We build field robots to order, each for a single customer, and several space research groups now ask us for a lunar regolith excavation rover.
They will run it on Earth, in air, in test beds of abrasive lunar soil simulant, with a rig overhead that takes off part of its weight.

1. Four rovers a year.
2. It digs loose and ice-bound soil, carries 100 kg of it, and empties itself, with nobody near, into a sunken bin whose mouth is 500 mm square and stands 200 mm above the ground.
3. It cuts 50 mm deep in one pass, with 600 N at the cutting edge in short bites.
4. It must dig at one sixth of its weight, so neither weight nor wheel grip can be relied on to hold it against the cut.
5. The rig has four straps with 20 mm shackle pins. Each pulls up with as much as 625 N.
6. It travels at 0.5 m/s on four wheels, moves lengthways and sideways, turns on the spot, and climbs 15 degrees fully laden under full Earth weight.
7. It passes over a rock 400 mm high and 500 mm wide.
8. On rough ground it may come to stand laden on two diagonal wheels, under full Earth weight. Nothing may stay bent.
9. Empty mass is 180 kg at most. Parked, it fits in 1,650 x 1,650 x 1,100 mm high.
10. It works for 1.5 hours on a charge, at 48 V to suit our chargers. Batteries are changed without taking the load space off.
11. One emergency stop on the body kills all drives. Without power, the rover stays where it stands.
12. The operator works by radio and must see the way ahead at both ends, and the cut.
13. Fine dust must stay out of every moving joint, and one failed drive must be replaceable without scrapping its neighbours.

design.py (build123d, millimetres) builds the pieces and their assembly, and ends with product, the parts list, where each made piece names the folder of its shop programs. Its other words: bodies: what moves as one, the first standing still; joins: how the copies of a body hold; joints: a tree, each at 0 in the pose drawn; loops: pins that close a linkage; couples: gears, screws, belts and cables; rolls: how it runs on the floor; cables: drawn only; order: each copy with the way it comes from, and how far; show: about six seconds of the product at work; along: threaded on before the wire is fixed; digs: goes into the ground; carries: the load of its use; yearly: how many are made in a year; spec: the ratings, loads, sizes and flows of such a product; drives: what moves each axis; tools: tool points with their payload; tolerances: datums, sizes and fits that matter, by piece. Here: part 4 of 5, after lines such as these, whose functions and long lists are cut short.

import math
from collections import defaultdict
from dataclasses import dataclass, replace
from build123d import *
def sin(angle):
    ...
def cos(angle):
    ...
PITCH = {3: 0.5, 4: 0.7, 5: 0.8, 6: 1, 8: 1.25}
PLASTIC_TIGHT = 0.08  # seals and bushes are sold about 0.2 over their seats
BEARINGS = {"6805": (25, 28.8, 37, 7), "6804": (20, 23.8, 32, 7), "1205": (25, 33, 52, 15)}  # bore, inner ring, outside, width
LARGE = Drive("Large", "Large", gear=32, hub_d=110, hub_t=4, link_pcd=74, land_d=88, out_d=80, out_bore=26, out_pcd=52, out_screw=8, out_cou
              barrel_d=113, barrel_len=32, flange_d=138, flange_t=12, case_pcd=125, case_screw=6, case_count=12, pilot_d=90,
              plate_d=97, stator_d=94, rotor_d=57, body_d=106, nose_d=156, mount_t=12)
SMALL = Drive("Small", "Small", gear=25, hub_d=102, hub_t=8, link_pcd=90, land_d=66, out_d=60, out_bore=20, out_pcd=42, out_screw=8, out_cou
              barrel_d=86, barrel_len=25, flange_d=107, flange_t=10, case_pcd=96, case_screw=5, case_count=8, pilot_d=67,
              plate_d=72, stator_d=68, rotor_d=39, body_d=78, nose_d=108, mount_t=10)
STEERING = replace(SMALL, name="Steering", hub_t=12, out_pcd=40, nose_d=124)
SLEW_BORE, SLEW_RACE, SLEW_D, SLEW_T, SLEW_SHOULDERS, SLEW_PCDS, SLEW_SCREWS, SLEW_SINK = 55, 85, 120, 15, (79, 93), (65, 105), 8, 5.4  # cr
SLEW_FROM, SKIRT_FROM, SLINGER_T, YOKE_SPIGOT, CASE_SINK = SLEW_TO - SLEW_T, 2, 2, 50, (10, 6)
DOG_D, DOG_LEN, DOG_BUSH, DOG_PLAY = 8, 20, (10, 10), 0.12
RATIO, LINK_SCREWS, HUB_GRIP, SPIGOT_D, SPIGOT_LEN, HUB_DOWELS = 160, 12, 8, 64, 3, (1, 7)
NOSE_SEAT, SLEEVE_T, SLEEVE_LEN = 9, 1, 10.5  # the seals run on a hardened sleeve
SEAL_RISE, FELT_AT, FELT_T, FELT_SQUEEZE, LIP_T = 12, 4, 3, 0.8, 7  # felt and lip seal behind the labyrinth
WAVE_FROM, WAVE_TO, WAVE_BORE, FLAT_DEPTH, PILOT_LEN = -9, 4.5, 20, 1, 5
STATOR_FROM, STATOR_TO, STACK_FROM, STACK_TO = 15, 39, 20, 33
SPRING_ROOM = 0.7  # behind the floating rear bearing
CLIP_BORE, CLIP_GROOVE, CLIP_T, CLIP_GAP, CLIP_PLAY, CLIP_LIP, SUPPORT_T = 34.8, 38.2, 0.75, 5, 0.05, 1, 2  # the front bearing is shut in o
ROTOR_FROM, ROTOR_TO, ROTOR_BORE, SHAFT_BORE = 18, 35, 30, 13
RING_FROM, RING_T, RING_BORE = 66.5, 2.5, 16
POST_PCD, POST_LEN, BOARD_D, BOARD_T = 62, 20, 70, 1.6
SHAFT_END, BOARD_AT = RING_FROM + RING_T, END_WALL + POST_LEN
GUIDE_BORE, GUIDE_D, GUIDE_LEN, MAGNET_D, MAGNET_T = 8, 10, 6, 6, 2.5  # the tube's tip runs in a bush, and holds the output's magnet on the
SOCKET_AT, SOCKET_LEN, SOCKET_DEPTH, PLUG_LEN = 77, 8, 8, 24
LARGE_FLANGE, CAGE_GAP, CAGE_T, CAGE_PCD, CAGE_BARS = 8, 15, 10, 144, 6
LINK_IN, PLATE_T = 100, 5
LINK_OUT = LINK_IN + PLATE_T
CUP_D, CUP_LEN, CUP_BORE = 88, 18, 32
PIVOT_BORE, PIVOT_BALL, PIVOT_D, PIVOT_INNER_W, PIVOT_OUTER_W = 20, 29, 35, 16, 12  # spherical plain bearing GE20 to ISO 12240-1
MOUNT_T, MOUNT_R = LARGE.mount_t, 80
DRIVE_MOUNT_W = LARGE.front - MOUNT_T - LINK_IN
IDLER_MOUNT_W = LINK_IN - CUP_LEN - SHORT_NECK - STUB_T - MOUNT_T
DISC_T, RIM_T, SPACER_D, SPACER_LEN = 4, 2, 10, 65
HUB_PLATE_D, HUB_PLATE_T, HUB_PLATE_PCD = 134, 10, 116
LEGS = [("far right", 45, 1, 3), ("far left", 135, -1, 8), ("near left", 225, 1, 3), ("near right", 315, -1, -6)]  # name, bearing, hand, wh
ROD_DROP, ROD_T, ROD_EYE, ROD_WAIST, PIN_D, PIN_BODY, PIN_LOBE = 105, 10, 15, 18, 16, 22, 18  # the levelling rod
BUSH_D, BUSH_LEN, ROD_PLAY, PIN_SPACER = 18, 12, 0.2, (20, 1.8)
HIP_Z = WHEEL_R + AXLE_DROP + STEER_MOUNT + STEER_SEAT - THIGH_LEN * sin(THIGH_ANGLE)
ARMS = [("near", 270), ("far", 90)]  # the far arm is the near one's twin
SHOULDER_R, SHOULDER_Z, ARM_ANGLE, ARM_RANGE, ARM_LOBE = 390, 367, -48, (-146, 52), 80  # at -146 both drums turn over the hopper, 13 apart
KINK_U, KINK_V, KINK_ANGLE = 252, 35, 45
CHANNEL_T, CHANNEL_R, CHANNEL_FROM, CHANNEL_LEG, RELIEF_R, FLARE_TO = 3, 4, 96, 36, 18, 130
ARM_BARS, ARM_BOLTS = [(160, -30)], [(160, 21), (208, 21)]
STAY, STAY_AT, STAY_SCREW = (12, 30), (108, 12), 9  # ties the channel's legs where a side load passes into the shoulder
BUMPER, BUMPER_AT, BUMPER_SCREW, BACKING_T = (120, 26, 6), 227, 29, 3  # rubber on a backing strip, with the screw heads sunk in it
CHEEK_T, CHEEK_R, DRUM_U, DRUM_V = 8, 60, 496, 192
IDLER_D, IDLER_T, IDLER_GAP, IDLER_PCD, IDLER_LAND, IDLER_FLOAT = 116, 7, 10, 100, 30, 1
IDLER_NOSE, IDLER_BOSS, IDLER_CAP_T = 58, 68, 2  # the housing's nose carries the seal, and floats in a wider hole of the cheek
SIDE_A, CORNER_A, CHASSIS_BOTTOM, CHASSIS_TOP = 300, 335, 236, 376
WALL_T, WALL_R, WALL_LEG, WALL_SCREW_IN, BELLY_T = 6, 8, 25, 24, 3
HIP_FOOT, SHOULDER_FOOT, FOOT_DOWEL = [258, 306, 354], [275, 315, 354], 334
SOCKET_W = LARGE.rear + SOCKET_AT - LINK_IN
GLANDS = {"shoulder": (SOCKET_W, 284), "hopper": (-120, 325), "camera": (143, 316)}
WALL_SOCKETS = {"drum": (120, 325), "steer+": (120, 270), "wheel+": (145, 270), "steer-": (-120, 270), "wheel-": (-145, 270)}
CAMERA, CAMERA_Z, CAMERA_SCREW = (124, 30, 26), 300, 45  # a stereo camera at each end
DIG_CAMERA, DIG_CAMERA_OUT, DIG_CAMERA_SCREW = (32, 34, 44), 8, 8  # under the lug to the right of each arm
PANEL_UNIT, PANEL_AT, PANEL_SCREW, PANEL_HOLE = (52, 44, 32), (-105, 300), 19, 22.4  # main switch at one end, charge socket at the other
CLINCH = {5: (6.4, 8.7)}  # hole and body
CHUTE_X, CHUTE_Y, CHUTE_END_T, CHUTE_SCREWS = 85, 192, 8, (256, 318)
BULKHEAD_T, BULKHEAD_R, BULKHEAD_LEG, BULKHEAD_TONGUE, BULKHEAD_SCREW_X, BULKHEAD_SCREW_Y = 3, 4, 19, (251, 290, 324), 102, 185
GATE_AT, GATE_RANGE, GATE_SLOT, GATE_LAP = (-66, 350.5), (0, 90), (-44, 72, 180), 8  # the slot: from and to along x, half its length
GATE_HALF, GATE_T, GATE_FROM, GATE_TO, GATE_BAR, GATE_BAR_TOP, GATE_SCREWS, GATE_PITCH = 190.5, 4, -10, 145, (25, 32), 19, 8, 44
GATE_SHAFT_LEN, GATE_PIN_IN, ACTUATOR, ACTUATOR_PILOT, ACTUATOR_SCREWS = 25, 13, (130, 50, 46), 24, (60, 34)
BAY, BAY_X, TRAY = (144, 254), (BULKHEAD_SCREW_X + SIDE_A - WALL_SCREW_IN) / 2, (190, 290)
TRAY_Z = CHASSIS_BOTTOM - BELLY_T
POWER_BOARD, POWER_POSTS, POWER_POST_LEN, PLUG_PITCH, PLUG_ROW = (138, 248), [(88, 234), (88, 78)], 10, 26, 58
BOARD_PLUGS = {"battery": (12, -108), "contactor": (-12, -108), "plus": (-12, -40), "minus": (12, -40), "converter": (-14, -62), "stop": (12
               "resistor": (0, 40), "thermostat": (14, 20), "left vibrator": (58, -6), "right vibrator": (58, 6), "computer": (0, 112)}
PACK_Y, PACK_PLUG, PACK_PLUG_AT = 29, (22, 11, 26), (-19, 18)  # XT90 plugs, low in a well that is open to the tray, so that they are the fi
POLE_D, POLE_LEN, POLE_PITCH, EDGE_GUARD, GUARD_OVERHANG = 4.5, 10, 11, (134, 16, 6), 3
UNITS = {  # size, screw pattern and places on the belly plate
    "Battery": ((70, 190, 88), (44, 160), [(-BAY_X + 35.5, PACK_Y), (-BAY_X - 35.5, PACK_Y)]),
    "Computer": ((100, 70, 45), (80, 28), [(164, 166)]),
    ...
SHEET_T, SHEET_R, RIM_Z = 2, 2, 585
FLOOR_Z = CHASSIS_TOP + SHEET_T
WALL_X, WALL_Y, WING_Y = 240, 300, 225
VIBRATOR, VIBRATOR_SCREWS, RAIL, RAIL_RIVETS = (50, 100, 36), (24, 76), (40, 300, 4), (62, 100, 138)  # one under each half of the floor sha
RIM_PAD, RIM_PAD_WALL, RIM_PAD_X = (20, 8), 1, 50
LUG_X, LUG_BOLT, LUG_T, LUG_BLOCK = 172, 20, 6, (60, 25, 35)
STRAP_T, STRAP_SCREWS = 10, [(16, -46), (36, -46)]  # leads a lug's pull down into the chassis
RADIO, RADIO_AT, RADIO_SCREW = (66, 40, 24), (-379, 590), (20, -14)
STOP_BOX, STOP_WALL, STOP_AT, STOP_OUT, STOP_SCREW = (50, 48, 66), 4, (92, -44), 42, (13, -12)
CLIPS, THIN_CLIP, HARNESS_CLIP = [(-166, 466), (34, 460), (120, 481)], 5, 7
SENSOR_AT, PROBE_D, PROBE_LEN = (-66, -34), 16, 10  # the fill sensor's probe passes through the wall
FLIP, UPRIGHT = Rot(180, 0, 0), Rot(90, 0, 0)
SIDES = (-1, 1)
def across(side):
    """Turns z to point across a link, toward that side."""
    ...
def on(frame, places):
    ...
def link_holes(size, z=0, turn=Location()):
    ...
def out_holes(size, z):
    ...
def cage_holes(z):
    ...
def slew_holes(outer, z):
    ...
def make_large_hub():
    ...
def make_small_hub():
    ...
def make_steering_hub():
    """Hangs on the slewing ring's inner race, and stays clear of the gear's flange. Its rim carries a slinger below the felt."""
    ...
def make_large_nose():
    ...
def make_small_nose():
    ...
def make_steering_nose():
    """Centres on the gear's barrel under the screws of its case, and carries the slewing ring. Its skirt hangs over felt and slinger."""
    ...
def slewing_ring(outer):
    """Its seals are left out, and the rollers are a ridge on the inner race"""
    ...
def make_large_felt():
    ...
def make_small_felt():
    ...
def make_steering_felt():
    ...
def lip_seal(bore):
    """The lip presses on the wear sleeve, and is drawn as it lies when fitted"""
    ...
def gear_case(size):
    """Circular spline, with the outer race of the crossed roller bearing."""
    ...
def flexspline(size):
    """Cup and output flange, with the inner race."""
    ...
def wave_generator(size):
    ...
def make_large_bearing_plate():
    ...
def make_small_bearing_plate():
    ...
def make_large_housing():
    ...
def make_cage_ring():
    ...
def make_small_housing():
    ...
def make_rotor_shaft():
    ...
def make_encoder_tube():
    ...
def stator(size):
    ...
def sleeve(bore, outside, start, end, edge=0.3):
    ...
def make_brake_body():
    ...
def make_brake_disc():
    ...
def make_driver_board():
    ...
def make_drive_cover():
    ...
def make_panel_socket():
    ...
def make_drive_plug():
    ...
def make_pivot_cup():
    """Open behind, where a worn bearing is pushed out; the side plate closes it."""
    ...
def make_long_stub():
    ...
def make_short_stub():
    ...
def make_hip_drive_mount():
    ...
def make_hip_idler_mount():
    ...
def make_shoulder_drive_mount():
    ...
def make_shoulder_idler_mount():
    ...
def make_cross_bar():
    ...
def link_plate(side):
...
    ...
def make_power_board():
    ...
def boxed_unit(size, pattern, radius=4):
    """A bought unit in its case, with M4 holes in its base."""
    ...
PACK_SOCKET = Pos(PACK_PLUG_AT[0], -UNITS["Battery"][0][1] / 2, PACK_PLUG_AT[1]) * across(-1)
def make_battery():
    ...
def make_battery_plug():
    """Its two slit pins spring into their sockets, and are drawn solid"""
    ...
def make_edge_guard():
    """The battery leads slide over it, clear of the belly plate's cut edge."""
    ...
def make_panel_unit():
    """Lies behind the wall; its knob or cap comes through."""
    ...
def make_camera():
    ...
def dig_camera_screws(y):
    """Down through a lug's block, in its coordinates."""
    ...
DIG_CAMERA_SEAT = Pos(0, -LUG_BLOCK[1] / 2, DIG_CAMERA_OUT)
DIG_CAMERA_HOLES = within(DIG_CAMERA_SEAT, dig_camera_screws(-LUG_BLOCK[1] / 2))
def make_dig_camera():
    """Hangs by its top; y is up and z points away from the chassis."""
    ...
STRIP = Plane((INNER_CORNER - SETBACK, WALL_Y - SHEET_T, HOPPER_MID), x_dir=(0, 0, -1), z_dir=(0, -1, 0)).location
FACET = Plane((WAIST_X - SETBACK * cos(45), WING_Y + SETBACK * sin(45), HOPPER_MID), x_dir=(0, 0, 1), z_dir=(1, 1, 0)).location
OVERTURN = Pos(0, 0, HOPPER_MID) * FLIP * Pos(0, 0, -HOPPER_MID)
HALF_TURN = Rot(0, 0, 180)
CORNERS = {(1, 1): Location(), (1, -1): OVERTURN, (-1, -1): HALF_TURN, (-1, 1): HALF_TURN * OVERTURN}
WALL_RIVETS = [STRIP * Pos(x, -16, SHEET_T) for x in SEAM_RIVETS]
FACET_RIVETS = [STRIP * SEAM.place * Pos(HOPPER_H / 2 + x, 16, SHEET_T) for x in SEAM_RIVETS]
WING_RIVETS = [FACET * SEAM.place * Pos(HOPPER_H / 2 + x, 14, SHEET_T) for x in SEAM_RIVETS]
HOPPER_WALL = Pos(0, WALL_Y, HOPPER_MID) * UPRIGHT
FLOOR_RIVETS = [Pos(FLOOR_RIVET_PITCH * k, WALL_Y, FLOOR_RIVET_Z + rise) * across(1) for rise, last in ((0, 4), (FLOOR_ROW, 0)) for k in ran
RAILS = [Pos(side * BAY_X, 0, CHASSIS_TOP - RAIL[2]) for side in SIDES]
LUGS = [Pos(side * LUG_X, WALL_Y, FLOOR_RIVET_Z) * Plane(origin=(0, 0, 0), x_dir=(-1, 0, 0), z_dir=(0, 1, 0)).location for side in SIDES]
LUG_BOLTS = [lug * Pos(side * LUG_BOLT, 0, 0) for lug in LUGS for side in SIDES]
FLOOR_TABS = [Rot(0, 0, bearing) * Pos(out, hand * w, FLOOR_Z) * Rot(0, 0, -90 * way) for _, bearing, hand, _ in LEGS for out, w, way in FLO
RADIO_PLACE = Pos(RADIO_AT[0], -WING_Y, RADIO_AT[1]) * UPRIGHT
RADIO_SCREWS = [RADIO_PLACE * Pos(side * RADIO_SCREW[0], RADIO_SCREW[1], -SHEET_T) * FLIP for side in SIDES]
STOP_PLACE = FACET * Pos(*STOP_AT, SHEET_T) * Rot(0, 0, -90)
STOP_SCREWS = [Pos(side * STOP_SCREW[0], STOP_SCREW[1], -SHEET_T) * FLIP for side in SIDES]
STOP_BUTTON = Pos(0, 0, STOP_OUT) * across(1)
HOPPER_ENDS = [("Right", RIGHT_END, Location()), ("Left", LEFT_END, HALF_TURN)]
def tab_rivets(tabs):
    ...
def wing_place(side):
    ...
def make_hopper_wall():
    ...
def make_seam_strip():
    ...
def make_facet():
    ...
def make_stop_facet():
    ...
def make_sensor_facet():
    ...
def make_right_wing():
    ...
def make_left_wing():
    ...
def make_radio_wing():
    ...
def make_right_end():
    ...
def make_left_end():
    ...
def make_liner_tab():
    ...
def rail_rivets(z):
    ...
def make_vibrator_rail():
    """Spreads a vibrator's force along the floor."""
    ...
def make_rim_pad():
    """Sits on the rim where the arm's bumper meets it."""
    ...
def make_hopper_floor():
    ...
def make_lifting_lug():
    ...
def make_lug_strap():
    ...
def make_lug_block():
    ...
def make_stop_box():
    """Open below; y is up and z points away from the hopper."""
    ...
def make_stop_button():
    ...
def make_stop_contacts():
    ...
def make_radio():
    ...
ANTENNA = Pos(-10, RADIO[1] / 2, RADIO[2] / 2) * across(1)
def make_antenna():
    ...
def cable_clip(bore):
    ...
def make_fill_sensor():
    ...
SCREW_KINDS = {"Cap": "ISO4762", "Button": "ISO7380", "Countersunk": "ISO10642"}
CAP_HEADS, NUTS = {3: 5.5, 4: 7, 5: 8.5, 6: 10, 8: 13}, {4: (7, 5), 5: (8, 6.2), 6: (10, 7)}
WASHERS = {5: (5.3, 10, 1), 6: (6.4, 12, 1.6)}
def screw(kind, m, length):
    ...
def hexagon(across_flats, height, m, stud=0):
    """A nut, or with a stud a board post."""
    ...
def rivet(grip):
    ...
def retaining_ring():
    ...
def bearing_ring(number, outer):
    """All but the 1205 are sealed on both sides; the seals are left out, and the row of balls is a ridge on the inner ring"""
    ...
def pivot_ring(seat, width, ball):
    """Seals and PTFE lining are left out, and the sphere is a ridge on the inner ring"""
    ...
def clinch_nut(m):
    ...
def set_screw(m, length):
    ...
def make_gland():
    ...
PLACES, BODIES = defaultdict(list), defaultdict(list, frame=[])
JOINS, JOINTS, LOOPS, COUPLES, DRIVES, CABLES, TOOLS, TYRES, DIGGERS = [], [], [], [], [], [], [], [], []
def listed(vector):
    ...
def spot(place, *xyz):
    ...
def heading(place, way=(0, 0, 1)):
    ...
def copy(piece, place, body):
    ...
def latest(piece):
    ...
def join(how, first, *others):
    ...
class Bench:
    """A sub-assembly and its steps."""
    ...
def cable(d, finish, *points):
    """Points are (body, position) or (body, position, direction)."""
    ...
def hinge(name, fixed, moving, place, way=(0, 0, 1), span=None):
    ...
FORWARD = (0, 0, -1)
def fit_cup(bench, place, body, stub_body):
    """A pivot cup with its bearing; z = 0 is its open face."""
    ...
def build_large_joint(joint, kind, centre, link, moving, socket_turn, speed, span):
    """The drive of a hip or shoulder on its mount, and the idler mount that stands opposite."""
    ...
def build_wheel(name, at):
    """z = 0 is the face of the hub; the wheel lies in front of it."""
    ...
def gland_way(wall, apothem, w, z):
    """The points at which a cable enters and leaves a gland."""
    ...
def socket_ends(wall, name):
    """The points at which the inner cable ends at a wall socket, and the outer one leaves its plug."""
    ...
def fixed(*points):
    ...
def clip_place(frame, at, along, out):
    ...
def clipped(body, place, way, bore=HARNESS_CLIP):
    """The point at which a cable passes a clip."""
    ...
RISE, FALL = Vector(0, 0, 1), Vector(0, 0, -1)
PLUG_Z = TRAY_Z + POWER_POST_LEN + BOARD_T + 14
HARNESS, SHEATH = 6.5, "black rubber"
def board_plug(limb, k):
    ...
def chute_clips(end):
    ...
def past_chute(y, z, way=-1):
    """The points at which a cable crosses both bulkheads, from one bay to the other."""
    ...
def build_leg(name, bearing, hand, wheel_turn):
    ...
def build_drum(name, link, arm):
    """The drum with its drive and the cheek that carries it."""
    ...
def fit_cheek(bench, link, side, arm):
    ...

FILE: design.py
def build_arm(name, bearing):
    arm, wall = f"{name} arm", Rot(0, 0, bearing)
    centre = wall * Pos(SHOULDER_R, 0, SHOULDER_Z)
    link = centre * Rot(0, -ARM_ANGLE, 0)
    left, right, holes = heading(wall, (0, -1, 0)), heading(wall, (0, 1, 0)), {side: arm_screws(side) for side in SIDES}
    bench, idler, shoulder_plug = build_large_joint(f"{name} shoulder", "Shoulder", centre, link, arm, 120, 90, ARM_RANGE)
    cage = centre * Pos(0, IDLER_MOUNT_W, 0) * across(1)
    bench.put_all("Stud spacer", on(cage, cage_holes(-SPACER_LEN)), "frame", 80)
    bench.take(idler, right, 40)
    bench.screws("Cap", 5, 20, on(cage, cage_holes(MOUNT_T)), "frame")
    bench.put("Left arm side", link * link_plate(-1), arm)
    bench.screws("Countersunk", 5, 16, on(link, hub_fixings()[0]), arm)
    channel, side_bench = Bench(f"{arm} channel"), Bench(f"{arm} right side")
    roof, inside = channel.put("Arm channel", link * CHANNEL, arm), lambda places: [link * place * FLIP for place in on_face(places, PLATE_T + CHANNEL_T)]
    join("press", roof, *channel.put_all("Clinch nut M5", inside(holes[-1]["flare"] + holes[1]["flare"]), arm, 12, heading(link * ARM_BOX, (0, 0, -120))))
    join("weld", roof, channel.put("Arm box", link * ARM_BOX, arm, 100, FORWARD))  # TIG; the corners stay open as vents
    join("glue", channel.put("Bumper backing", link * BUMPER_PLACE, arm, 20), channel.put("Bumper", link * BUMPER_PLACE * Pos(0, 0, BACKING_T), arm, 20))
    bumper_screws = on(link * BUMPER_PLACE, grid((2 * BUMPER_SCREW, 0), BACKING_T))
    channel.screws("Button", 4, 12, bumper_screws, arm)
    channel.put_all("Lock nut M4", [place * FLIP for place in on_face(bumper_screws, BACKING_T + CHANNEL_T)], arm)
    bench.take(channel, right, 260)
    clips = [clip_place(link, (u, LINK_OUT, -8), (1, 0, 0), (0, 1, 0)) for u in (100, 236)]
    join("glue", side_bench.put("Right arm side", link * link_plate(1), arm), *side_bench.put_all("Harness clip", clips, arm))
    fit_cup(side_bench, link * Pos(0, LINK_IN - CUP_LEN, 0) * across(1), arm, "frame")
    side_bench.screws("Countersunk", 5, 16, on(link, holes[1]["shoulder"]), arm)
    bench.take(side_bench, right, 60)
    for side in SIDES:
        bench.screws("Cap", 5, 12, on(link, holes[side]["flare"]), arm)
        bench.screws("Cap", 5, 16, on(link, holes[side]["channel"]), arm)
        bench.put_all("Lock nut M5", inside(holes[side]["channel"]), arm, 12, heading(link, (0, 0, -180)))
    bench.step([copy("Arm stay", link * Pos(STAY_AT[0], 0, STAY_AT[1]), arm), *[copy("Cross bar", link * Pos(u, 0, v), arm) for u, v in ARM_BARS]], heading(link, FORWARD), 150)
    bench.screws("Cap", 5, 20, on(link, holes[-1]["stay"] + holes[1]["stay"]), arm)
    bench.screws("Cap", 5, 16, on(link, holes[-1]["bars"] + holes[1]["bars"]), arm)
    drum_bench, drum_stub, drum_plug = build_drum(name, link, arm)
    bench.take(drum_bench, heading(link, (cos(KINK_ANGLE), 0, sin(KINK_ANGLE))), 200)
    fit_cheek(bench, link, 1, arm)
    idler_cheek, housing, seat = Bench(f"{arm} idler cheek"), Bench(f"{arm} idler housing"), link * IDLER
    join("glue", idler_cheek.put("Idler cheek", link * cheek_place(-1), arm), idler_cheek.put("Idler felt", seat, arm, 20, FORWARD))
    idler_cheek.screws("Button", 5, 40, on(seat, idler_holes(0, FLIP)), arm)
    bench.take(idler_cheek, left, 40)
    fit_cheek(bench, link, -1, arm)
    bench.put_all("Idler spacer", on(seat, idler_holes(CHEEK_T)), arm, 40)
    join("press", housing.put("Idler housing", seat * Pos(0, 0, CHEEK_T), arm), housing.put("Idler lip seal", seat * Pos(0, 0, (CHEEK_T - LIP_T) / 2), arm, 20, FORWARD))
    bench.take(housing, left, 50)
    join("press", drum_stub, bench.bearing("1205", seat * Pos(0, 0, CHEEK_T + IDLER_FLOAT), arm, f"{name} drum", (0, 0, 1), 40)[1])
    lid = seat * Pos(0, 0, CHEEK_T + IDLER_GAP + IDLER_T)
    bench.put("Idler cap", lid, arm)
    for piece, lift in (("Washer M5", 0), ("Lock nut M5", WASHERS[5][2])):
        bench.put_all(piece, on(lid, idler_holes(IDLER_CAP_T + lift)), arm)

    side, (drum_in, drum_out) = round(sin(bearing)), socket_ends(wall, "drum")
    to_shoulder = fixed((140, 60, 326), (126, 200, 324), (CHUTE_X, 244, 316), (-5, 250, 300)) if side > 0 else fixed((140, -60, 326), (126, -200, 326), (CHUTE_X, -246, 312))
    to_drum = [*fixed((215, 70, 342), (140, 225, 346)), *past_chute(270, 345)] if side > 0 else fixed((215, -70, 346), (140, -220, 350))
    cable(HARNESS, SHEATH, board_plug(bearing, 0), *to_shoulder, *gland_way(wall, SIDE_A, *GLANDS["shoulder"]), shoulder_plug)
    cable(HARNESS, SHEATH, board_plug(bearing, 1), *to_drum, drum_in)
    cable(HARNESS, SHEATH, drum_out, *[("frame", spot(wall, *point)) for point in ((364, 119, 344), (382, 118, 380), (412, 118, 386), (436, 116, 358))],
          *[clipped(arm, clip, heading(link, (1, 0, 0))) for clip in clips], *[(arm, spot(link, u, w, v)) for w, (u, v) in ((128, flare(70, -42)), (144, flare(150, -42)))], drum_plug)
    return bench, wall


def build_chassis():
    bench = Bench("chassis")
    walls = [bench.put(("End wall", "Corner wall", "Arm wall", "Corner wall")[k % 4], Rot(0, 0, 45 * k) * wall_place(CORNER_A if k % 2 else SIDE_A), "frame", 60, FORWARD) for k in range(6)]
    bulkheads = []
    for turn in (Location(), HALF_TURN):
        channel = Bench(f"bulkhead {len(bulkheads) + 1}")
        bulkheads.append(channel.put("Bulkhead", turn * BULKHEAD, "frame"))
        nuts = bulkhead_screws(CHASSIS_TOP - BULKHEAD_T, FLIP, [1]) + bulkhead_screws(CHASSIS_BOTTOM + BULKHEAD_T, sides=[1])
        join("press", bulkheads[-1], *channel.put_all("Clinch nut M5", on(turn, nuts), "frame"))
        bench.take(channel, (0, -1, 0), 620)
    walls += [bench.put(piece, Rot(0, 0, turn) * wall_place(apothem), "frame", 60, FORWARD) for piece, turn, apothem in (("Arm wall", 270, SIDE_A), ("Corner wall", 315, CORNER_A))]
    for k, wall in enumerate(walls):
        join("weld", wall, walls[k - 1], *bulkheads * (k % 4 == 2))  # TIG
        for level in (Pos(0, 0, CHASSIS_BOTTOM + WALL_T), Pos(0, 0, CHASSIS_TOP - WALL_T) * FLIP):
            side = 1 if k % 2 else -1
            corner = Rot(0, 0, 90 * (k // 2)) * Pos(SIDE_A - WALL_T, side * SIDE_HALF) * Rot(0, 0, 22.5 * side) * level
            join("glue", bench.put("Corner seal", corner, "frame", 20, (-0.6, 0, 0.8)), wall, walls[k - 1])  # bedded in sealant
    sockets = [Rot(0, 0, bearing) * through_wall(SIDE_A, *at) for _, bearing in ARMS for at in WALL_SOCKETS.values()]
    bench.put_all("Wall socket", sockets, "frame")
    bench.put_all("Drive plug", sockets, "frame", 10)
    bench.put_all("Cable gland", [Rot(0, 0, bearing) * through_wall(SIDE_A, *at) for _, bearing in ARMS for at in GLANDS.values()], "frame")
    bench.put_all("Cable gland", [Rot(0, 0, bearing) * through_wall(CORNER_A, SOCKET_W, HIP_Z) for _, bearing, _, _ in LEGS], "frame")
    for turn, unit in ((Location(), "Main switch"), (HALF_TURN, "Charge socket")):
        bench.put_all(unit, [turn * through_wall(SIDE_A, *PANEL_AT, inside=True) * Rot(0, 0, 90)], "frame", 60, RISE * 200)
        bench.screws("Button", 4, 12, on(turn, panel_screws()), "frame")
        bench.put("Stereo camera", turn * through_wall(SIDE_A, 0, CAMERA_Z) * Rot(0, 0, 90), "frame", 20)
        bench.screws("Button", 4, 12, on(turn, camera_screws()), "frame", RISE * 200)
    return bench


def fit_unit(bench, piece, place):
    bench.put(piece, place, "frame", 20)
    bench.screws("Button", 4, 10, on(place, grid(UNITS[piece][1], -BELLY_T, FLIP)), "frame")


def build_gate():
    """The gate between the ends of the chute, with its actuator."""
    bench, door, idler = Bench("chute"), Bench("gate bar"), Bench("chute idler end")
    drive_end = bench.put("Chute drive end", chute_end_place(1), "frame")
    actuator = bench.step([copy("Gate actuator case", ACTUATOR_PLACE, "frame"), copy("Gate actuator output", ACTUATOR_PLACE, "gate")], heading(ACTUATOR_PLACE), 50)
    bench.screws("Countersunk", 5, 16, on(ACTUATOR_PLACE, on_face(ACTUATOR_HOLES, -CHUTE_END_T)), "frame")
    bar = door.put("Gate bar", GATE, "gate")
    join("press", bar, door.put("Rod bush", GATE * Pos(0, BUSH_LEN - 1 - GATE_HALF, 0) * across(-1), "gate", 20))
    bench.take(door, (0, -1, 0), 40)
    bench.dowels(5, 30, on_face([GATE * GATE_PIN], 1), "gate", bar)
    flap = bench.put("Gate flap", GATE, "gate", 20)
    bench.screws("Countersunk", 4, 12, on(GATE, GATE_FLAP_SCREWS), "gate")
    idler_end = idler.put("Chute idler end", chute_end_place(-1), "frame")
    idler.dowels(PIN_D, 20, [GATE * Pos(0, -CHUTE_Y - CHUTE_END_T, 0) * across(-1)], "frame", idler_end)
    bench.take(idler, (0, -1, 0), 30)
    for end, piece in zip(SIDES, (idler_end, drive_end)):
        join("glue", piece, *bench.put_all("Harness clip", chute_clips(end), "frame"))
    hinge("gate", "frame", "gate", ACTUATOR_PLACE * Pos(0, 0, ACTUATOR[2] / 2), span=GATE_RANGE)
    DRIVES.append({"joint": "gate", "by": actuator, "rated": 25, "peak": 40, "speed": 45, "brake": True})
    cable(5, SHEATH, board_plug("gate", 0), *fixed((118, 45, 345), (112, 195, 356)), ("frame", spot(ACTUATOR_PLACE, ACTUATOR[0] - ACTUATOR[1] / 2, 0, ACTUATOR[2] / 2), Vector(-1, 0, 0)))
    return bench, flap


def fit_trays(bench):
    batteries, electrics, left, right = Bench("batteries"), Bench("power board"), *(Pos(side * BAY_X, 0, TRAY_Z) for side in SIDES)
    batteries.put("Battery tray", left * Pos(0, 0, -BELLY_T), "frame")
    for at in UNITS["Battery"][2]:
        fit_unit(batteries, "Battery", Pos(*at, TRAY_Z))
        join("press", latest("Battery"), batteries.put("Battery plug", Pos(*at, TRAY_Z) * PACK_SOCKET, "frame", 20))
    electrics.put("Board tray", right * Pos(0, 0, -BELLY_T), "frame")
    electrics.put_all("Power board post", on(right, power_posts()), "frame")
    electrics.screws("Button", 3, 6, [right * place * FLIP for place in power_posts(-BELLY_T)], "frame")
    electrics.put("Power board", right * Pos(0, 0, POWER_POST_LEN), "frame", 20)
    electrics.screws("Cap", 3, 6, on(right, power_posts(POWER_POST_LEN + BOARD_T)), "frame")
    for loaded, seat in ((electrics, right), (batteries, left)):
        bench.take(loaded, FALL, 140)
        bench.screws("Button", 5, 12, on(seat, tray_screws(-BELLY_T, FLIP)), "frame")


def fit_lugs(bench, turn, wall):
    bench.put_all("Lug strap", [turn * LUGS[1]], "frame")
    bench.put("Lug strap", turn * LUGS[0] * Pos(0, 0, STRAP_T) * Rot(0, 180, 0), "frame", 20, FORWARD)
    bench.screws("Cap", 6, 16, on(wall, on_face(strap_screws(), -STRAP_T)), "frame")
    blocks = on(turn, on_face(LUGS, -STRAP_T))
    bench.put_all("Lug block", blocks, "frame")
    bench.step([copy("Lifting lug", place, "frame") for place in on(turn, on_face(LUGS, -STRAP_T - LUG_BLOCK[2]))], RISE, 100)
    bench.screws("Cap", 6, 65, on(turn, on_face(LUG_BOLTS, -STRAP_T - LUG_BLOCK[2] - LUG_T)), "frame")
    bench.put_all("Lock nut M6", [turn * place * FLIP for place in on_face(LUG_BOLTS, 2 * SHEET_T)], "frame")
    camera = blocks[0] * DIG_CAMERA_SEAT
    bench.put("Dig camera", camera, "frame", 60)
    bench.screws("Button", 4, 35, on(blocks[0], dig_camera_screws(LUG_BLOCK[1] / 2)), "frame")
    far = camera.position.Y > 0
    way = [*fixed((160, 226, 330), (130, 268, 354)), *past_chute(280, 355), *fixed((-128, 252, 334))] if far else fixed((222, 104, 338), (258, 0, 348), (246, -120, 338), (170, -240, 350))
    cable(4, "black PVC", ("frame", terminal("Computer", *((0, 22) if far else (38, -22))), RISE), *way, *gland_way(wall, SIDE_A, *GLANDS["camera"]),
          ("frame", spot(camera, -DIG_CAMERA_SCREW, -DIG_CAMERA[1], DIG_CAMERA[2] / 2), RISE))


def build_belly():
    bench = Bench("belly")
    belly = bench.put("Belly plate", Pos(0, 0, TRAY_Z), "frame")
    join("glue", belly, bench.put("Edge guard", Pos(-BAY_X, GUARD_OVERHANG - (BAY[1] + EDGE_GUARD[1]) / 2, CHASSIS_BOTTOM), "frame", 20))
    for piece, (_, _, spots) in UNITS.items():
        if piece != "Battery":
            fit_unit(bench, piece, Pos(*spots[0], CHASSIS_BOTTOM))
    return bench


def fit_tabs(bench, places, sheet):
    for place in places:
        bench.rivets(4, tab_rivets([place]), "frame", bench.put("Liner tab", place, "frame", 20), sheet)

def build_hopper():
    bench, walls, wings = Bench("hopper"), {}, {}
    floor = bench.put("Hopper floor", Pos(0, 0, CHASSIS_TOP), "frame")
    join("glue", floor, bench.put("Gate felt", Pos(0, 0, CHASSIS_TOP - FELT_T), "frame", 20, FORWARD))
    for y, turn in zip(SIDES, (HALF_TURN, Location())):
        walls[y] = bench.put("Hopper wall", turn * HOPPER_WALL, "frame", 20, FORWARD)
        bench.rivets(4, on(turn, FLOOR_RIVETS), "frame", walls[y], floor)
    for x, (which, end, turn) in zip((1, -1), HOPPER_ENDS):
        panel = bench.put(f"{which} end", turn * end.place, "frame", 20)
        bench.rivets(4, on(turn, end.sole_rivets), "frame", panel, floor)
        fit_tabs(bench, on(turn, end.tabs), panel)
        for side in SIDES:
            wings[x, x * side] = bench.put("Radio wing" if (which, side) == ("Left", 1) else f"{which} wing", turn * wing_place(side), "frame", 20, (0, 0, -side))
            bench.rivets(4, on(turn, end.side_rivets(-side)), "frame", panel, wings[x, x * side])
    for (x, y), turn in CORNERS.items():
        strip = bench.put("Seam strip", turn * STRIP, "frame", 20)
        panel = bench.put({(1, 1): "Stop facet", (1, -1): "Sensor facet"}.get((x, y), "Facet"), turn * FACET, "frame", 20)
        for places, *sheets in ((WALL_RIVETS, strip, walls[y]), (FACET_RIVETS, strip, panel), (WING_RIVETS, panel, wings[x, y])):
            bench.rivets(4, on(turn, places), "frame", *sheets)
    fit_tabs(bench, FLOOR_TABS, floor)
    for rail in RAILS:
        bench.rivets(RAIL[2] + SHEET_T, on(rail, rail_rivets(RAIL[2] + SHEET_T)), "frame", bench.put("Vibrator rail", rail, "frame", 20, FORWARD), floor)
        bench.put("Vibrator", rail * FLIP, "frame", 20)
        bench.screws("Button", 4, 14, on(rail, grid(VIBRATOR_SCREWS, RAIL[2] + SHEET_T)), "frame")
    join("glue", walls[-1], *bench.put_all("Rim pad", [Pos(side * RIM_PAD_X, SHEET_T / 2 - WALL_Y, RIM_Z) for side in SIDES], "frame"))
    bench.put("Radio", RADIO_PLACE, "frame", 20)
    bench.screws("Button", 4, 8, RADIO_SCREWS, "frame")
    bench.put("Antenna", RADIO_PLACE * ANTENNA, "frame", 20)
    bench.put("Stop box", STOP_PLACE, "frame", 20)
    bench.screws("Button", 4, 12, on(STOP_PLACE, STOP_SCREWS), "frame")
    bench.put_all("Lock nut M4", [STOP_PLACE * place * FLIP for place in on_face(STOP_SCREWS, SHEET_T + STOP_WALL)], "frame", 15)
    bench.put("Stop legend", STOP_PLACE * STOP_BUTTON, "frame", 10)
    bench.put("Stop button", STOP_PLACE * STOP_BUTTON, "frame", 30)
    bench.put("Stop contacts", STOP_PLACE * STOP_BUTTON, "frame", 60, FORWARD)
    clips = [Pos(x, -WALL_Y, z) * UPRIGHT for x, z in CLIPS]
    join("glue", walls[-1], *bench.put_all("Cable clip", clips, "frame"))  # epoxy, as for all clips and the sensor
    sensor, facet_clip = OVERTURN * FACET * Pos(*SENSOR_AT, SHEET_T), OVERTURN * FACET * Pos(16, -78, SHEET_T) * Rot(0, 0, 90)
    join("glue", "Sensor facet-1", bench.put("Fill sensor", sensor, "frame", 20), bench.put("Cable clip", facet_clip, "frame", 20))

    gland = lambda side: ("frame", spot(RADIO_PLACE, side * 13, -RADIO[1] / 2 - 22, RADIO[2] / 2), RISE)
    left_facet = HALF_TURN * FACET
    coil = [("frame", spot(left_facet, 62 + (48 - a / 90) * cos(a), -66 + (40 - a / 60) * sin(a), 6 + a / 75)) for a in range(180, 1261, 90)]
    cable(4, "grey PVC", *gland_way(Rot(0, 0, 270), SIDE_A, *GLANDS["hopper"]), *fixed((-124, -340, 360), (-126, -312, 425), (-166, -305, 450), (-232, -308, 476)),
          *[("frame", spot(left_facet, 20, -50, 22))], *fixed((-335, -240, 516)), gland(1))
    cable(4.5, "grey PVC", ("frame", spot(sensor, -22, 0, 8), RISE), *[("frame", spot(sensor, *at)) for at in ((-48, -2, 8), (-62, -17, 8), (-46, -32, 8), (10, -20, 7), (60, -16, 6))],
          clipped("frame", facet_clip, heading(facet_clip, (-1, 0, 0)), THIN_CLIP), *fixed((240, -308, 468)),
          *[clipped("frame", clip, Vector(-1, 0, 0), THIN_CLIP) for clip in clips[::-1]], *fixed((-232, -314, 492)), *coil, *fixed((-345, -248, 500), (-385, -238, 520)), gland(-1))
    cable(4, "grey PVC", *gland_way(Rot(0, 0, 90), SIDE_A, *GLANDS["hopper"]), *fixed((124, 340, 360), (126, 312, 430), (180, 308, 480), (250, 312, 490)),
          ("frame", spot(STOP_PLACE * STOP_BUTTON, 0, 0, -STOP_WALL - 36), RISE))
    return bench, floor


def terminal(piece, x=0, y=0, k=0):
    """A point on top of a unit in the chassis."""
    size, _, spots = UNITS[piece]
    return Vector(spots[k][0] + x, spots[k][1] + y, CHASSIS_BOTTOM + size[2] - BELLY_T * (piece == "Battery"))


def jumper(d, finish, start, end, z):
    cable(d, finish, ("frame", start, RISE), ("frame", Vector((start.X + end.X) / 2, (start.Y + end.Y) / 2, z), Vector(end.X - start.X, end.Y - start.Y, 0)), ("frame", end, FALL))


def pack_lead(at, pole):
    """Rises in the well and lies in a loop on its pack, which pays out until the tray stands on the ground under the crouched body."""
    plug, top, bend, back = Pos(*at, TRAY_Z) * PACK_SOCKET, TRAY_Z + UNITS["Battery"][0][2] + 5, 20, Vector(0, -1, 0)
    (x, y, z), r = spot(plug, -pole * POLE_PITCH / 2, 0, PACK_PLUG[2]), bend + (1 + pole) * POLE_PITCH / 2
    return [("frame", Vector(*point), way) for point, way in (((x, y, z), back), ((x, y - bend, z + bend), RISE), ((x, y - bend, top - bend), RISE), ((x, y, top), -back), ((x, y + bend, top), -back),
                                                              ((x + r, y + bend + r, top), Vector(1, 0, 0)), ((x + 2 * r, y + bend, top), back), ((x + 2 * r, y, top), back))]


def wire_chassis():
    board = {name: Vector(BAY_X + x, y, PLUG_Z) for name, (x, y) in BOARD_PLUGS.items()}
    leaves, lands = (lambda point: ("frame", point, RISE)), (lambda point: ("frame", point, FALL))
    stud_at = lambda turn, side: leaves(spot(turn, SIDE_A - WALL_T - 22, PANEL_AT[0] + side * 14, PANEL_AT[1] + PANEL_UNIT[1] / 2))
    over_packs = lambda y, x: [("frame", Vector(*at), Vector(*way)) for at, way in (((-254, y, 360), (1, 0, 0)), ((x, y - 45, 360), (0, -1, 0)), ((x, -125, 360), (0, -1, 0)))]
    for k, at in enumerate(UNITS["Battery"][2]):
        cable(6, "red silicone", *pack_lead(at, -1), lands(terminal("Main fuse", -22 * k, 15)))
        cable(6, "black silicone", *pack_lead(at, 1), *fixed((-122 - 30 * k, -196, 340)), *past_chute(-226 - 9 * k, 340, 1), *fixed((170 + 9 * k, -130, 356)),
              lands(board["minus"] + Vector(8 * k - 4, 0, 0)))
    cable(7, "red silicone", stud_at(Location(), -1), *fixed((235, -150, 358)), *past_chute(-252, 342), lands(terminal("Main fuse", 0, -15)))
    cable(7, "red silicone", stud_at(Location(), 1), *fixed((236, -98, 356)), lands(board["battery"]))
    cable(3.5, "red silicone", stud_at(HALF_TURN, -1), *over_packs(116, -135), *fixed((-140, -154, 336)), lands(terminal("Main fuse", 22, 15)))
    cable(3.5, "black silicone", stud_at(HALF_TURN, 1), *over_packs(88, -150), *past_chute(-216, 350, 1), *fixed((160, -120, 358)), lands(board["minus"] + Vector(0, 5, 0)))
    cable(4, "grey PVC", ("frame", Vector(SIDE_A, 0, CAMERA_Z), Vector(-1, 0, 0)), *fixed((268, 30, 312), (262, 140, 318)), lands(terminal("Computer", 38)))
    cable(4, "grey PVC", ("frame", Vector(-SIDE_A, 0, CAMERA_Z), Vector(1, 0, 0)), *fixed((-276, 20, 296), (-276, 72, 270), (-266, 138, 270), (-200, 205, 300)), *past_chute(258, 306, 1), lands(terminal("Computer", -25, 22)))
    cable(3, "grey PVC", leaves(terminal("Inertial unit")), *past_chute(252, 312, 1), lands(terminal("Computer", -12, 22)))
    cable(4, "grey PVC", leaves(board["stop"]), *fixed((220, -30, 308), (200, 70, 318), (135, 230, 336)), gland_way(Rot(0, 0, 90), SIDE_A, *GLANDS["hopper"])[0])
    cable(4, "grey PVC", leaves(terminal("Computer", -10, -25)), *fixed((153, 100, 352), (148, 20, 360), (128, -190, 361)), *past_chute(-264, 332), gland_way(Rot(0, 0, 270), SIDE_A, *GLANDS["hopper"])[0])
    cable(5, "white silicone", leaves(board["resistor"]), *fixed((168, -10, 318), (104, -185, 336), (CHUTE_X, -240, 324)), lands(terminal("Braking resistor", 45)))
    cable(3, "white silicone", leaves(board["thermostat"]), *fixed((150, -30, 306), (98, -175, 322), (CHUTE_X, -214, 328), (50, -214, 326)), lands(terminal("Braking resistor", 25, 18)))
    shaker = lambda rail: ("frame", spot(rail, 0, VIBRATOR[1] / 2, -VIBRATOR[2] / 2), Vector(0, -1, 0))
    cable(4, "black PVC", leaves(board["right vibrator"]), *fixed((240, 50, 340), (214, 84, 354)), shaker(RAILS[1]))
    cable(4, "black PVC", leaves(board["left vibrator"]), *fixed((250, 60, 356), (150, 212, 362)), *past_chute(262, 362), *fixed((-170, 170, 350)), shaker(RAILS[0]))
    cable(4, "red PVC", leaves(board["converter"]), *fixed((152, -20, 320), (150, 70, 336), (132, 205, 334), (CHUTE_X, 236, 328)), lands(terminal("Converter", 15, 8)))
    jumper(4, "red PVC", terminal("Converter", 15, 20), terminal("Computer", -38, 28), 298)
    jumper(7, "red silicone", board["contactor"], terminal("Contactor", 15), 325)
    jumper(7, "red silicone", terminal("Contactor", -15), board["plus"], 330)
    jumper(3, "grey PVC", terminal("Contactor", 0, 18), board["coil"], 338)
    jumper(5, "grey PVC", board["computer"], terminal("Computer", 15, -10), 305)


ROVER = Bench("rover")
ROVER.take(build_chassis())
WHEELS = []
for leg_name, *leg_data in LEGS:
    leg_bench, leg_frame, hub_face = build_leg(leg_name, *leg_data)
    ROVER.take(leg_bench, heading(leg_frame, (1, 0, 0)), 200)
    ROVER.screws("Cap", 6, 16, on(leg_frame, foot_screws(CORNER_A, HIP_FOOT)), "frame", RISE * 350)
    WHEELS.append((f"{leg_name} wheel", hub_face))
for arm_data in ARMS:
    arm_bench, arm_frame = build_arm(*arm_data)
    ROVER.take(arm_bench, heading(arm_frame, (1, 0, 0)), 400)
    ROVER.screws("Cap", 6, 16, on(arm_frame, foot_screws(SIDE_A, SHOULDER_FOOT, [DRIVE_MOUNT_W])), "frame", RISE * 350)
    floating_foot = on(arm_frame, foot_screws(SIDE_A, SHOULDER_FOOT, [IDLER_MOUNT_W]))
    ROVER.put_all("Washer M6", floating_foot, "frame", 56, RISE * 350)
    ROVER.screws("Cap", 6, 20, on_face(floating_foot, -WASHERS[6][2]), "frame", RISE * 350)
CHUTE, GATE_FLAP = build_gate()
ROVER.take(CHUTE, RISE, 160)
ROVER.screws("Button", 4, 12, chute_screws(-1, BULKHEAD_T) + chute_screws(1, BULKHEAD_T), "frame", RISE * 200)
ROVER.take(build_belly(), FALL, 250)
ROVER.screws("Button", 5, 8, [place for place in deck_screws(TRAY_Z, FLIP) if abs(place.position.Y) > TRAY[1] / 2], "frame")
ROVER.screws("Button", 5, 10, bulkhead_screws(TRAY_Z, FLIP, between=()), "frame")
fit_trays(ROVER)
wire_chassis()
HOPPER, HOPPER_FLOOR = build_hopper()
ROVER.take(HOPPER, RISE, 250)
ROVER.screws("Button", 5, 8, deck_screws(FLOOR_Z) + bulkhead_screws(FLOOR_Z), "frame")
for _, _, hopper_side in HOPPER_ENDS:
    fit_lugs(ROVER, hopper_side, hopper_side * Rot(0, 0, 90))
for wheel_name, hub_face in WHEELS:
    ROVER.take(build_wheel(wheel_name, hub_face), heading(hub_face, FORWARD), 200)
    ROVER.screws("Cap", 5, 16, on(hub_face, link_holes(SMALL, -DISC_T - HUB_PLATE_T + 5, FLIP)), wheel_name)


# ---------------------------------------------------------------- the pieces

SHAPES, PIECES = {}, {}
SHEET, BILLET, STRONG, BRIGHT = "aluminium 5052-H32", "aluminium 6061-T6", "aluminium 7075-T6", "aluminium"


def made(material, finish, *makers):
    for maker in makers:
        folder = maker.__name__.removeprefix("make_")
        name = folder.replace("_", " ").capitalize()
        SHAPES[name], PIECES[name] = maker, {"folder": folder, "material": material, "finish": finish}


def bought(name, sold_as, shape, finish=None, material=None, grams=None, threads=None):
    more = {"finish": finish, "material": material, "grams": grams, "threads": threads}
    SHAPES[name], PIECES[name] = shape, {"bought": sold_as, **{key: value for key, value in more.items() if value}}


def tapped(places, m, depth, pitch=None):
    return [{"male": False, "d": m, "pitch": pitch or PITCH[m], "from": listed(place.position), "to": listed(spot(place, 0, 0, -depth))} for place in places]


def stud(m, start, end, pitch=None):
    return [{"male": True, "d": m, "pitch": pitch or PITCH[m], "from": [0, 0, start], "to": [0, 0, end]}]


made(SHEET, BRIGHT, make_hopper_floor, make_hopper_wall, make_seam_strip, make_facet, make_stop_facet, make_sensor_facet, make_right_wing, make_left_wing, make_radio_wing,
     make_right_end, make_left_end, make_liner_tab, make_arm_wall, make_end_wall, make_corner_wall, make_bulkhead, make_belly_plate, make_battery_tray, make_thigh_cover,
     make_wheel_disc, make_wheel_cleat, make_tied_cleat, make_cleat_angle, make_rim_segment, make_left_arm_side, make_right_arm_side, make_arm_channel, make_scoop, make_drum_divider,
     make_drum_idler_end, make_drum_drive_end, make_board_tray, make_gate_flap, make_bumper_backing, make_arm_box, make_idler_cap, make_vibrator_rail)
made(BILLET, BRIGHT, make_lifting_lug, make_lug_block, make_lug_strap, make_shoulder_drive_mount, make_shoulder_idler_mount,
     make_thigh_beam, make_beam_end, make_cross_bar, make_cable_boss, make_pivot_cup, make_levelling_rod,
     make_steering_plate, make_yoke_top, make_yoke_front, make_yoke_rear, make_rim_bracket, make_hub_plate, make_drive_cheek,
     make_idler_cheek, make_drum_cup, make_drum_guard, make_large_nose, make_small_nose, make_large_bearing_plate, make_small_bearing_plate,
     make_large_housing, make_cage_ring, make_small_housing, make_drive_cover, make_encoder_tube, make_steering_nose,
     make_idler_housing, make_pin_spacer, make_chute_drive_end, make_chute_idler_end, make_gate_bar, make_arm_stay, make_lip_bar)
made(STRONG, BRIGHT, make_large_hub, make_small_hub, make_steering_hub, make_rotor_shaft, make_long_stub, make_short_stub, make_drum_stub, make_knee_pin,
     make_hip_drive_mount, make_hip_idler_mount, make_left_thigh_plate, make_right_thigh_plate, make_left_knuckle_plate, make_right_knuckle_plate)
made("alloy steel 42CrMo4", "nickel", make_hip_pin)
made("wear steel 450 HB", "steel", make_blade, make_wide_blade)
made("felt", "white felt", make_large_felt, make_small_felt, make_steering_felt, make_idler_felt, make_gate_felt)
made("rubber", "dark grey rubber", make_bumper, make_edge_guard)
made("PA12", "black plastic", make_stop_box, make_corner_seal)
made("FR4", "green", make_driver_board, make_power_board)
for black, plain in (("Wheel motor housing", "Small housing"), ("Wheel motor cover", "Drive cover")):
    SHAPES[black], PIECES[black] = SHAPES[plain], {**PIECES[plain], "finish": "black anodised"}

for drive, torque, watts, grams in ((LARGE, 2.0, 500, (1350, 620, 230, 440, 150)), (SMALL, 0.85, 350, (680, 300, 120, 230, 70))):
    gear = f"strain wave reducer unit, size {drive.gear}, {RATIO}:1, with crossed roller bearing, lightweight"
    motor = f"frameless brushless motor {drive.stator_d} x {STATOR_TO - STATOR_FROM}, 48 V {watts} W, {torque} N m"
    bought(f"{drive.name} gear case", gear, lambda d=drive: gear_case(d), "steel", "steel", grams[0])
    bought(f"{drive.name} flexspline", gear, lambda d=drive: flexspline(d), "steel", "steel", grams[1], tapped(out_holes(drive, drive.face), drive.out_screw, 16))
    bought(f"{drive.name} wave generator", gear, lambda d=drive: wave_generator(d), "steel", "steel", grams[2])
    bought(f"{drive.name} stator", motor, lambda d=drive: stator(d), "copper", "steel", grams[3])
    bought(f"{drive.name} rotor", motor, lambda d=drive: sleeve(ROTOR_BORE, d.rotor_d, ROTOR_FROM, ROTOR_TO), "blackened steel", "steel", grams[4])
gear = f"strain wave reducer unit, size {STEERING.gear}, {RATIO}:1, with crossed roller bearing, lightweight, its flange reamed for pins"
bought("Steering gear case", gear, lambda: gear_case(STEERING), "steel", "steel", 680)
bought("Steering flexspline", gear, lambda: flexspline(STEERING), "steel", "steel", 300)
bought("Steering wave generator", gear, lambda: wave_generator(STEERING), "steel", "steel", 120)
slewing = f"crossed roller bearing RU85 with mounting holes, {SLEW_BORE} x {SLEW_D} x {SLEW_T}, sealed and preloaded, 29.5 kN static"
bought("Slewing ring outer race", slewing, lambda: slewing_ring(True), "steel", "steel", 600)
bought("Slewing ring inner race", slewing, lambda: slewing_ring(False), "steel", "steel", 400, tapped(slew_holes(False, SLEW_FROM), 5, SLEW_T))
bought("Coupling bush", f"dry-running sleeve bush {DOG_D} x {DOG_BUSH[0]} x {DOG_BUSH[1]}, fibre-filled, 80 MPa",
       lambda: sleeve(DOG_D + DOG_PLAY, DOG_BUSH[0] + PLASTIC_TIGHT, 0, DOG_BUSH[1], edge=0.2), "dark grey plastic", "PA6", 0.4)
bought("Retaining ring", f"flat wire snap ring for a 37 mm bore, {CLIP_T} thick", retaining_ring, "steel", "spring steel", 1.2)
PIECES["Retaining ring"]["flexible"] = True
bought("Support ring", f"support ring DIN 988 S {WAVE_BORE} x 28 x {SUPPORT_T}", lambda: sleeve(WAVE_BORE, 28, 0, SUPPORT_T, edge=0), "steel", "spring steel", 4.7)
for which, land_d, grams in (("Large", LARGE.land_d, 14), ("Small", SMALL.land_d, 14), ("Idler", IDLER_LAND, 6)):
    bought(f"{which} lip seal", f"PTFE lip seal {land_d} x {land_d + SEAL_RISE} x {LIP_T}", lambda d=land_d: lip_seal(d), "black plastic", "PTFE", grams)
    bought(f"{which} wear sleeve", f"shaft wear sleeve {land_d - 2 * SLEEVE_T} x {land_d} x {SLEEVE_LEN}, hardened to 58 HRC and ground",
           lambda d=land_d: sleeve(d - 2 * SLEEVE_T, d, 0, SLEEVE_LEN), "stainless steel", "stainless steel")
bought("V-ring", "V-ring seal VL-120, bore 108 when free, for shafts of 115 to 125", make_v_ring, "black rubber", "rubber FKM", 18)
bought("Wave washer", "wave washer for a 32 mm bearing, 27 x 31.5, 2 high when free, 60 N as fitted", lambda: sleeve(27, 31.5, 0, SPRING_ROOM, edge=0), "steel", "spring steel", 0.5)
bought("Tube bush", f"dry-running sleeve bush {GUIDE_BORE} x {GUIDE_D} x {GUIDE_LEN}, 5 m/s", lambda: sleeve(GUIDE_BORE + 0.04, GUIDE_D + PLASTIC_TIGHT, 0, GUIDE_LEN, edge=0.2), "dark grey plastic", "PA6", 0.3)
actuator = "sealed servo actuator with self-locking worm gear, CAN and enable input, 48 V 60 W, 25 N m"
bought("Gate actuator case", actuator, make_actuator_case, "black anodised", "aluminium", 985, tapped(ACTUATOR_HOLES, 5, 10))
bought("Gate actuator output", actuator, make_actuator_output, "steel", "steel", 110)
bought("Brake body", "power-off brake 54 mm, 2.5 N m, 48 V 6 W", make_brake_body, "blackened steel", "steel", 150)
bought("Brake disc", "power-off brake 54 mm, 2.5 N m, 48 V 6 W", make_brake_disc, "steel", "steel", 30)
bought("Motor encoder ring", "magnet ring for an encoder, 16 x 28, with 14 poles like the motor", lambda: sleeve(RING_BORE, 28, RING_FROM, SHAFT_END), "nickel", "steel", 10)
bought("Output encoder magnet", f"magnet for an encoder, {MAGNET_D} x {MAGNET_T}, diametral", lambda: sleeve(0, MAGNET_D, 0, MAGNET_T, edge=0.1), "nickel", "steel", 0.5)
for socket in ("Drive socket", "Wall socket"):
    bought(socket, "M12 panel socket with face seal, L-coded, 5 x 16 A, panel thread M12 x 1.5", make_panel_socket, "nickel", "brass", 12, stud(12, 0, -SOCKET_DEPTH, 1.5) + stud(12, 3, SOCKET_LEN, 1))
bought("Drive plug", "M12 cable plug, L-coded, 5 x 16 A", make_drive_plug, "black plastic", "PA6", 18, tapped([Pos(0, 0, 3.5) * FLIP], 12, SOCKET_LEN - 3.5, 1))
bought("Driver post", f"hexagon standoff M3 x {POST_LEN}, male and female", lambda: hexagon(5, POST_LEN, 3, 5), "nickel", "brass", 3, stud(3, 0, -5) + tapped([Pos(0, 0, POST_LEN)], 3, 7))
bought("Power board post", f"hexagon standoff M3 x {POWER_POST_LEN}, female", lambda: hexagon(5, POWER_POST_LEN, 3), "nickel", "brass", 1.3, tapped([Pos(0, 0, POWER_POST_LEN)], 3, POWER_POST_LEN))
bought("Cage spacer", f"plain spacer 6.4 x {SPACER_D} x {CAGE_GAP}", lambda: sleeve(6.4, SPACER_D, 0, CAGE_GAP, edge=0), "stainless steel", "stainless steel", 5.5)
bought("Idler spacer", f"plain spacer 5.3 x {SPACER_D} x {IDLER_GAP}", lambda: sleeve(5.3, SPACER_D, 0, IDLER_GAP, edge=0), "stainless steel", "stainless steel", 4.5)
bought("Stud spacer", f"round standoff M5 x {SPACER_LEN}, male and female", lambda: spacer(True), BRIGHT, "aluminium", 13, stud(5, 0, -10) + tapped([Pos(0, 0, SPACER_LEN)], 5, 12))
bought("Rim spacer", f"round standoff M5 x {SPACER_LEN}, female", lambda: spacer(False), BRIGHT, "aluminium", 12, tapped([Pos(0, 0, SPACER_LEN), FLIP], 5, 12))
bought("Rod bush", f"dry-running flange bush {PIN_D} x {BUSH_D} x {BUSH_LEN}, fibre-filled, 80 MPa", make_rod_bush, "dark grey plastic", "PA6", 1.3)
bought("Battery", "lithium-ion battery pack 44.4 V 10 Ah, 24 cells 21700 in a hard case, with protection board, thermistor and XT90 socket", make_battery, "blue plastic", "ABS", 2700,
       tapped(grid(UNITS["Battery"][1], turn=FLIP), 4, 9))
bought("Battery plug", "XT90 cable plug with cap", make_battery_plug, "yellow plastic", "PA6", 10)
bought("Vibrator", "sealed brushless vibration motor, 48 V 25 W, 150 N at 100 Hz", lambda: boxed_unit(VIBRATOR, VIBRATOR_SCREWS, 8), "black anodised", "aluminium", 380,
       tapped(grid(VIBRATOR_SCREWS, turn=FLIP), 4, 9))
bought("Dig camera", "sealed wide-angle camera, 150 degrees, 5 V 1.5 W", make_dig_camera, "black anodised", "aluminium", 70, tapped(DIG_CAMERA_HOLES, 4, 12))
bought("Rim pad", f"rubber edge trim for {SHEET_T} mm sheet, cut to {RIM_PAD[0]}", make_rim_pad, "grey rubber", "rubber", 0.5)

for unit, sold_as, finish, grams in (("Computer", "rugged single-board computer with 7 CAN channels, 12 V 25 W", "black anodised", 450),
                                     ("Inertial unit", "inertial measurement unit, 5 V 0.5 W", "orange plastic", 40),
                                     ("Converter", "DC/DC converter 48 V to 12 V, 100 W", "black anodised", 130),
                                     ("Contactor", "DC contactor 100 A, coil 48 V 2 W", "black plastic", 200),
                                     ("Braking resistor", "braking resistor in an aluminium case, 6.8 ohm, 150 W, 750 W for 10 s, with a thermostat that opens at 120 C and a thermal fuse of 185 C", "aluminium", 250),
                                     ("Main fuse", "fuse block with a common stud, 2 x 50 A and 15 A, 58 V", "black plastic", 120)):
    bought(unit, sold_as, lambda u=unit: boxed_unit(*UNITS[u][:2]), finish, "aluminium" if unit == "Braking resistor" else "ABS", grams, tapped(grid(UNITS[unit][1], turn=FLIP), 4, 9))
for unit, sold_as, finish, grams in (("Main switch", "sealed battery isolator switch, 60 V 100 A", "red plastic", 150), ("Charge socket", "sealed charge socket with cap, 60 V 15 A", "black plastic", 80)):
    bought(unit, sold_as, make_panel_unit, finish, "PA6", grams, tapped(grid((2 * PANEL_SCREW, 0), turn=FLIP), 4, 9))
bought("Stereo camera", "sealed stereo camera, 5 V 2.5 W", make_camera, "black anodised", "aluminium", 120, tapped(grid((2 * CAMERA_SCREW, 0), turn=FLIP), 4, 9))
bought("Radio", "sealed 2.4 GHz radio modem with a switch input, 12 V 3 W", make_radio, "grey plastic", "PC", 90,
       tapped([Pos(side * RADIO_SCREW[0], RADIO_SCREW[1], 0) * FLIP for side in SIDES], 4, 9) + tapped([ANTENNA], 6, 9, 0.75))
bought("Antenna", "2.4 GHz whip antenna with elbow", make_antenna, "black plastic", "TPE", 30, stud(6, 0, -7, 0.75))
bought("Fill sensor", "capacitive level sensor for bulk solids, with a 16 mm probe, 12 V 0.3 W", make_fill_sensor, "black plastic", "ABS", 25)
for clip_name, clip_bore in (("Cable clip", THIN_CLIP), ("Harness clip", HARNESS_CLIP)):
    bought(clip_name, f"cable clip {clip_bore} mm, for bonding", lambda b=clip_bore: cable_clip(b), "black plastic", "PA6", 1)
bought("Stop button", "emergency stop mushroom head 40 mm for a 22 mm hole", make_stop_button, "red plastic", "PA6", 30, stud(22, -STOP_WALL, -14, 1.5))
bought("Stop contacts", "sealed switch block, two normally closed contacts with positive opening, 60 V 4 A", make_stop_contacts, "black plastic", "PA6", 35, tapped([Pos(0, 0, -STOP_WALL)], 22, 14, 1.5))
bought("Stop legend", "emergency stop legend disc 60 mm", lambda: sleeve(PANEL_HOLE, 60, 0, 1, edge=0), "yellow plastic", "PC", 3)
bought("Cable gland", "GLAND M12", make_gland, "black plastic")
bought("Set screw M5x10", "ISO4026 M5x10", lambda: set_screw(5, 10))
for thread, washer in WASHERS.items():
    bought(f"Washer M{thread}", f"ISO7089 M{thread}", lambda w=washer: sleeve(*w[:2], 0, w[2], edge=0))
for thread in CLINCH:
    bought(f"Clinch nut M{thread}", f"CLINCH M{thread}", lambda m=thread: clinch_nut(m))
for pin_d, pin_len in ((5, 30), (6, 12), (8, 14), (DOG_D, DOG_LEN), (PIN_D, 20)):
    bought(f"Dowel {pin_d}x{pin_len}", f"ISO2338 {pin_d}x{pin_len}", lambda d=pin_d, length=pin_len: sleeve(0, d, 0, length, edge=d / 10))
for grip in (4, 6, 8):
    bought(f"Rivet 4x{grip}", f"RIVET 4x{grip}", lambda g=grip: rivet(g), "dark grey aluminium", "aluminium")
for thread, nut in NUTS.items():
    bought(f"Lock nut M{thread}", f"ISO10511 M{thread}", lambda n=nut, m=thread: hexagon(*n, m))
for number in BEARINGS:
    for race in ("outer", "inner"):
        bought(f"Bearing {number} {race} ring", f"BEARING {number}", lambda n=number, r=race: bearing_ring(n, r == "outer"))
for race, race_grams in (("outer", 95), ("inner", 45)):
    PIECES[f"Bearing 1205 {race} ring"] = {"bought": "self-aligning ball bearing 1205, 25 x 52 x 15, for 2.5 degrees", "finish": "steel", "material": "steel", "grams": race_grams}
pivot_bearing = "spherical plain bearing GE20-UK-2RS, 20 x 35 x 16, sealed and maintenance-free, for 9 degrees"
bought("Bearing GE20 outer ring", pivot_bearing, lambda: pivot_ring(PIVOT_D, PIVOT_OUTER_W, PIVOT_BALL + 0.1), "steel", "steel", 32)
bought("Bearing GE20 inner ring", pivot_bearing, lambda: pivot_ring(PIVOT_BORE, PIVOT_INNER_W, PIVOT_BALL), "steel", "steel", 34)
for name in [name for name in PLACES if name.split()[0] in SCREW_KINDS]:
    kind, _, size = name.split()
    bought(name, f"{SCREW_KINDS[kind]} {size}", lambda k=kind, s=size: screw(k, *map(int, s[1:].split("x"))))


def copies(piece):
    shape = SHAPES[piece]()
    return [place * shape for place in PLACES[piece]]


if __name__ == "__main__":
    assembly = Compound(children=[
        *copies("Hopper floor"),  # Hopper floor
        *copies("Hopper wall"),  # Hopper wall
        *copies("Seam strip"),  # Seam strip
        *copies("Facet"),  # Facet
        *copies("Stop facet"),  # Stop facet
        *copies("Sensor facet"),  # Sensor facet
        *copies("Right wing"),  # Right wing
        *copies("Left wing"),  # Left wing
        *copies("Radio wing"),  # Radio wing
        *copies("Right end"),  # Right end
        *copies("Left end"),  # Left end
        *copies("Liner tab"),  # Liner tab
        *copies("Arm wall"),  # Arm wall
        *copies("End wall"),  # End wall
        *copies("Corner wall"),  # Corner wall
        *copies("Bulkhead"),  # Bulkhead
        *copies("Belly plate"),  # Belly plate
        *copies("Battery tray"),  # Battery tray
        *copies("Thigh cover"),  # Thigh cover
        *copies("Wheel disc"),  # Wheel disc
        *copies("Wheel cleat"),  # Wheel cleat
        *copies("Tied cleat"),  # Tied cleat
        *copies("Cleat angle"),  # Cleat angle
        *copies("Rim segment"),  # Rim segment
        *copies("Left arm side"),  # Left arm side
        *copies("Right arm side"),  # Right arm side
        *copies("Arm channel"),  # Arm channel
        *copies("Scoop"),  # Scoop
        *copies("Drum divider"),  # Drum divider
        *copies("Drum idler end"),  # Drum idler end
        *copies("Drum drive end"),  # Drum drive end
        *copies("Board tray"),  # Board tray
        *copies("Gate flap"),  # Gate flap
        *copies("Bumper backing"),  # Bumper backing
        *copies("Lifting lug"),  # Lifting lug
        *copies("Lug block"),  # Lug block
        *copies("Lug strap"),  # Lug strap
        *copies("Hip drive mount"),  # Hip drive mount
        *copies("Hip idler mount"),  # Hip idler mount
        *copies("Shoulder drive mount"),  # Shoulder drive mount
        *copies("Shoulder idler mount"),  # Shoulder idler mount
        *copies("Left thigh plate"),  # Left thigh plate
        *copies("Right thigh plate"),  # Right thigh plate
        *copies("Thigh beam"),  # Thigh beam
        *copies("Beam end"),  # Beam end
        *copies("Cross bar"),  # Cross bar
        *copies("Cable boss"),  # Cable boss
        *copies("Pivot cup"),  # Pivot cup
        *copies("Levelling rod"),  # Levelling rod
        *copies("Left knuckle plate"),  # Left knuckle plate
        *copies("Right knuckle plate"),  # Right knuckle plate
        *copies("Steering plate"),  # Steering plate
        *copies("Yoke top"),  # Yoke top
        *copies("Yoke front"),  # Yoke front
        *copies("Yoke rear"),  # Yoke rear
        *copies("Rim bracket"),  # Rim bracket
        *copies("Hub plate"),  # Hub plate
        *copies("Drive cheek"),  # Drive cheek
        *copies("Idler cheek"),  # Idler cheek
        *copies("Drum cup"),  # Drum cup
        *copies("Drum guard"),  # Drum guard
        *copies("Large nose"),  # Large nose
        *copies("Small nose"),  # Small nose
        *copies("Large bearing plate"),  # Large bearing plate
        *copies("Small bearing plate"),  # Small bearing plate
        *copies("Large housing"),  # Large housing
        *copies("Cage ring"),  # Cage ring
        *copies("Small housing"),  # Small housing
        *copies("Drive cover"),  # Drive cover
        *copies("Encoder tube"),  # Encoder tube
        *copies("Steering nose"),  # Steering nose
        *copies("Idler housing"),  # Idler housing
        *copies("Pin spacer"),  # Pin spacer
        *copies("Chute drive end"),  # Chute drive end
        *copies("Chute idler end"),  # Chute idler end
        *copies("Gate bar"),  # Gate bar
        *copies("Large hub"),  # Large hub
        *copies("Small hub"),  # Small hub
        *copies("Long stub"),  # Long stub
        *copies("Short stub"),  # Short stub
        *copies("Drum stub"),  # Drum stub
        *copies("Knee pin"),  # Knee pin
        *copies("Hip pin"),  # Hip pin
        *copies("Rotor shaft"),  # Rotor shaft
        *copies("Blade"),  # Blade
        *copies("Wide blade"),  # Wide blade
        *copies("Large felt"),  # Large felt
        *copies("Small felt"),  # Small felt
        *copies("Idler felt"),  # Idler felt
        *copies("Gate felt"),  # Gate felt
        *copies("Bumper"),  # Bumper
        *copies("Stop box"),  # Stop box
        *copies("Corner seal"),  # Corner seal
        *copies("Driver board"),  # Driver board
        *copies("Power board"),  # Power board
        *copies("Wheel motor housing"),  # Wheel motor housing
        *copies("Wheel motor cover"),  # Wheel motor cover
        *copies("Large gear case"),  # Large gear case
        *copies("Large flexspline"),  # Large flexspline
        *copies("Large wave generator"),  # Large wave generator
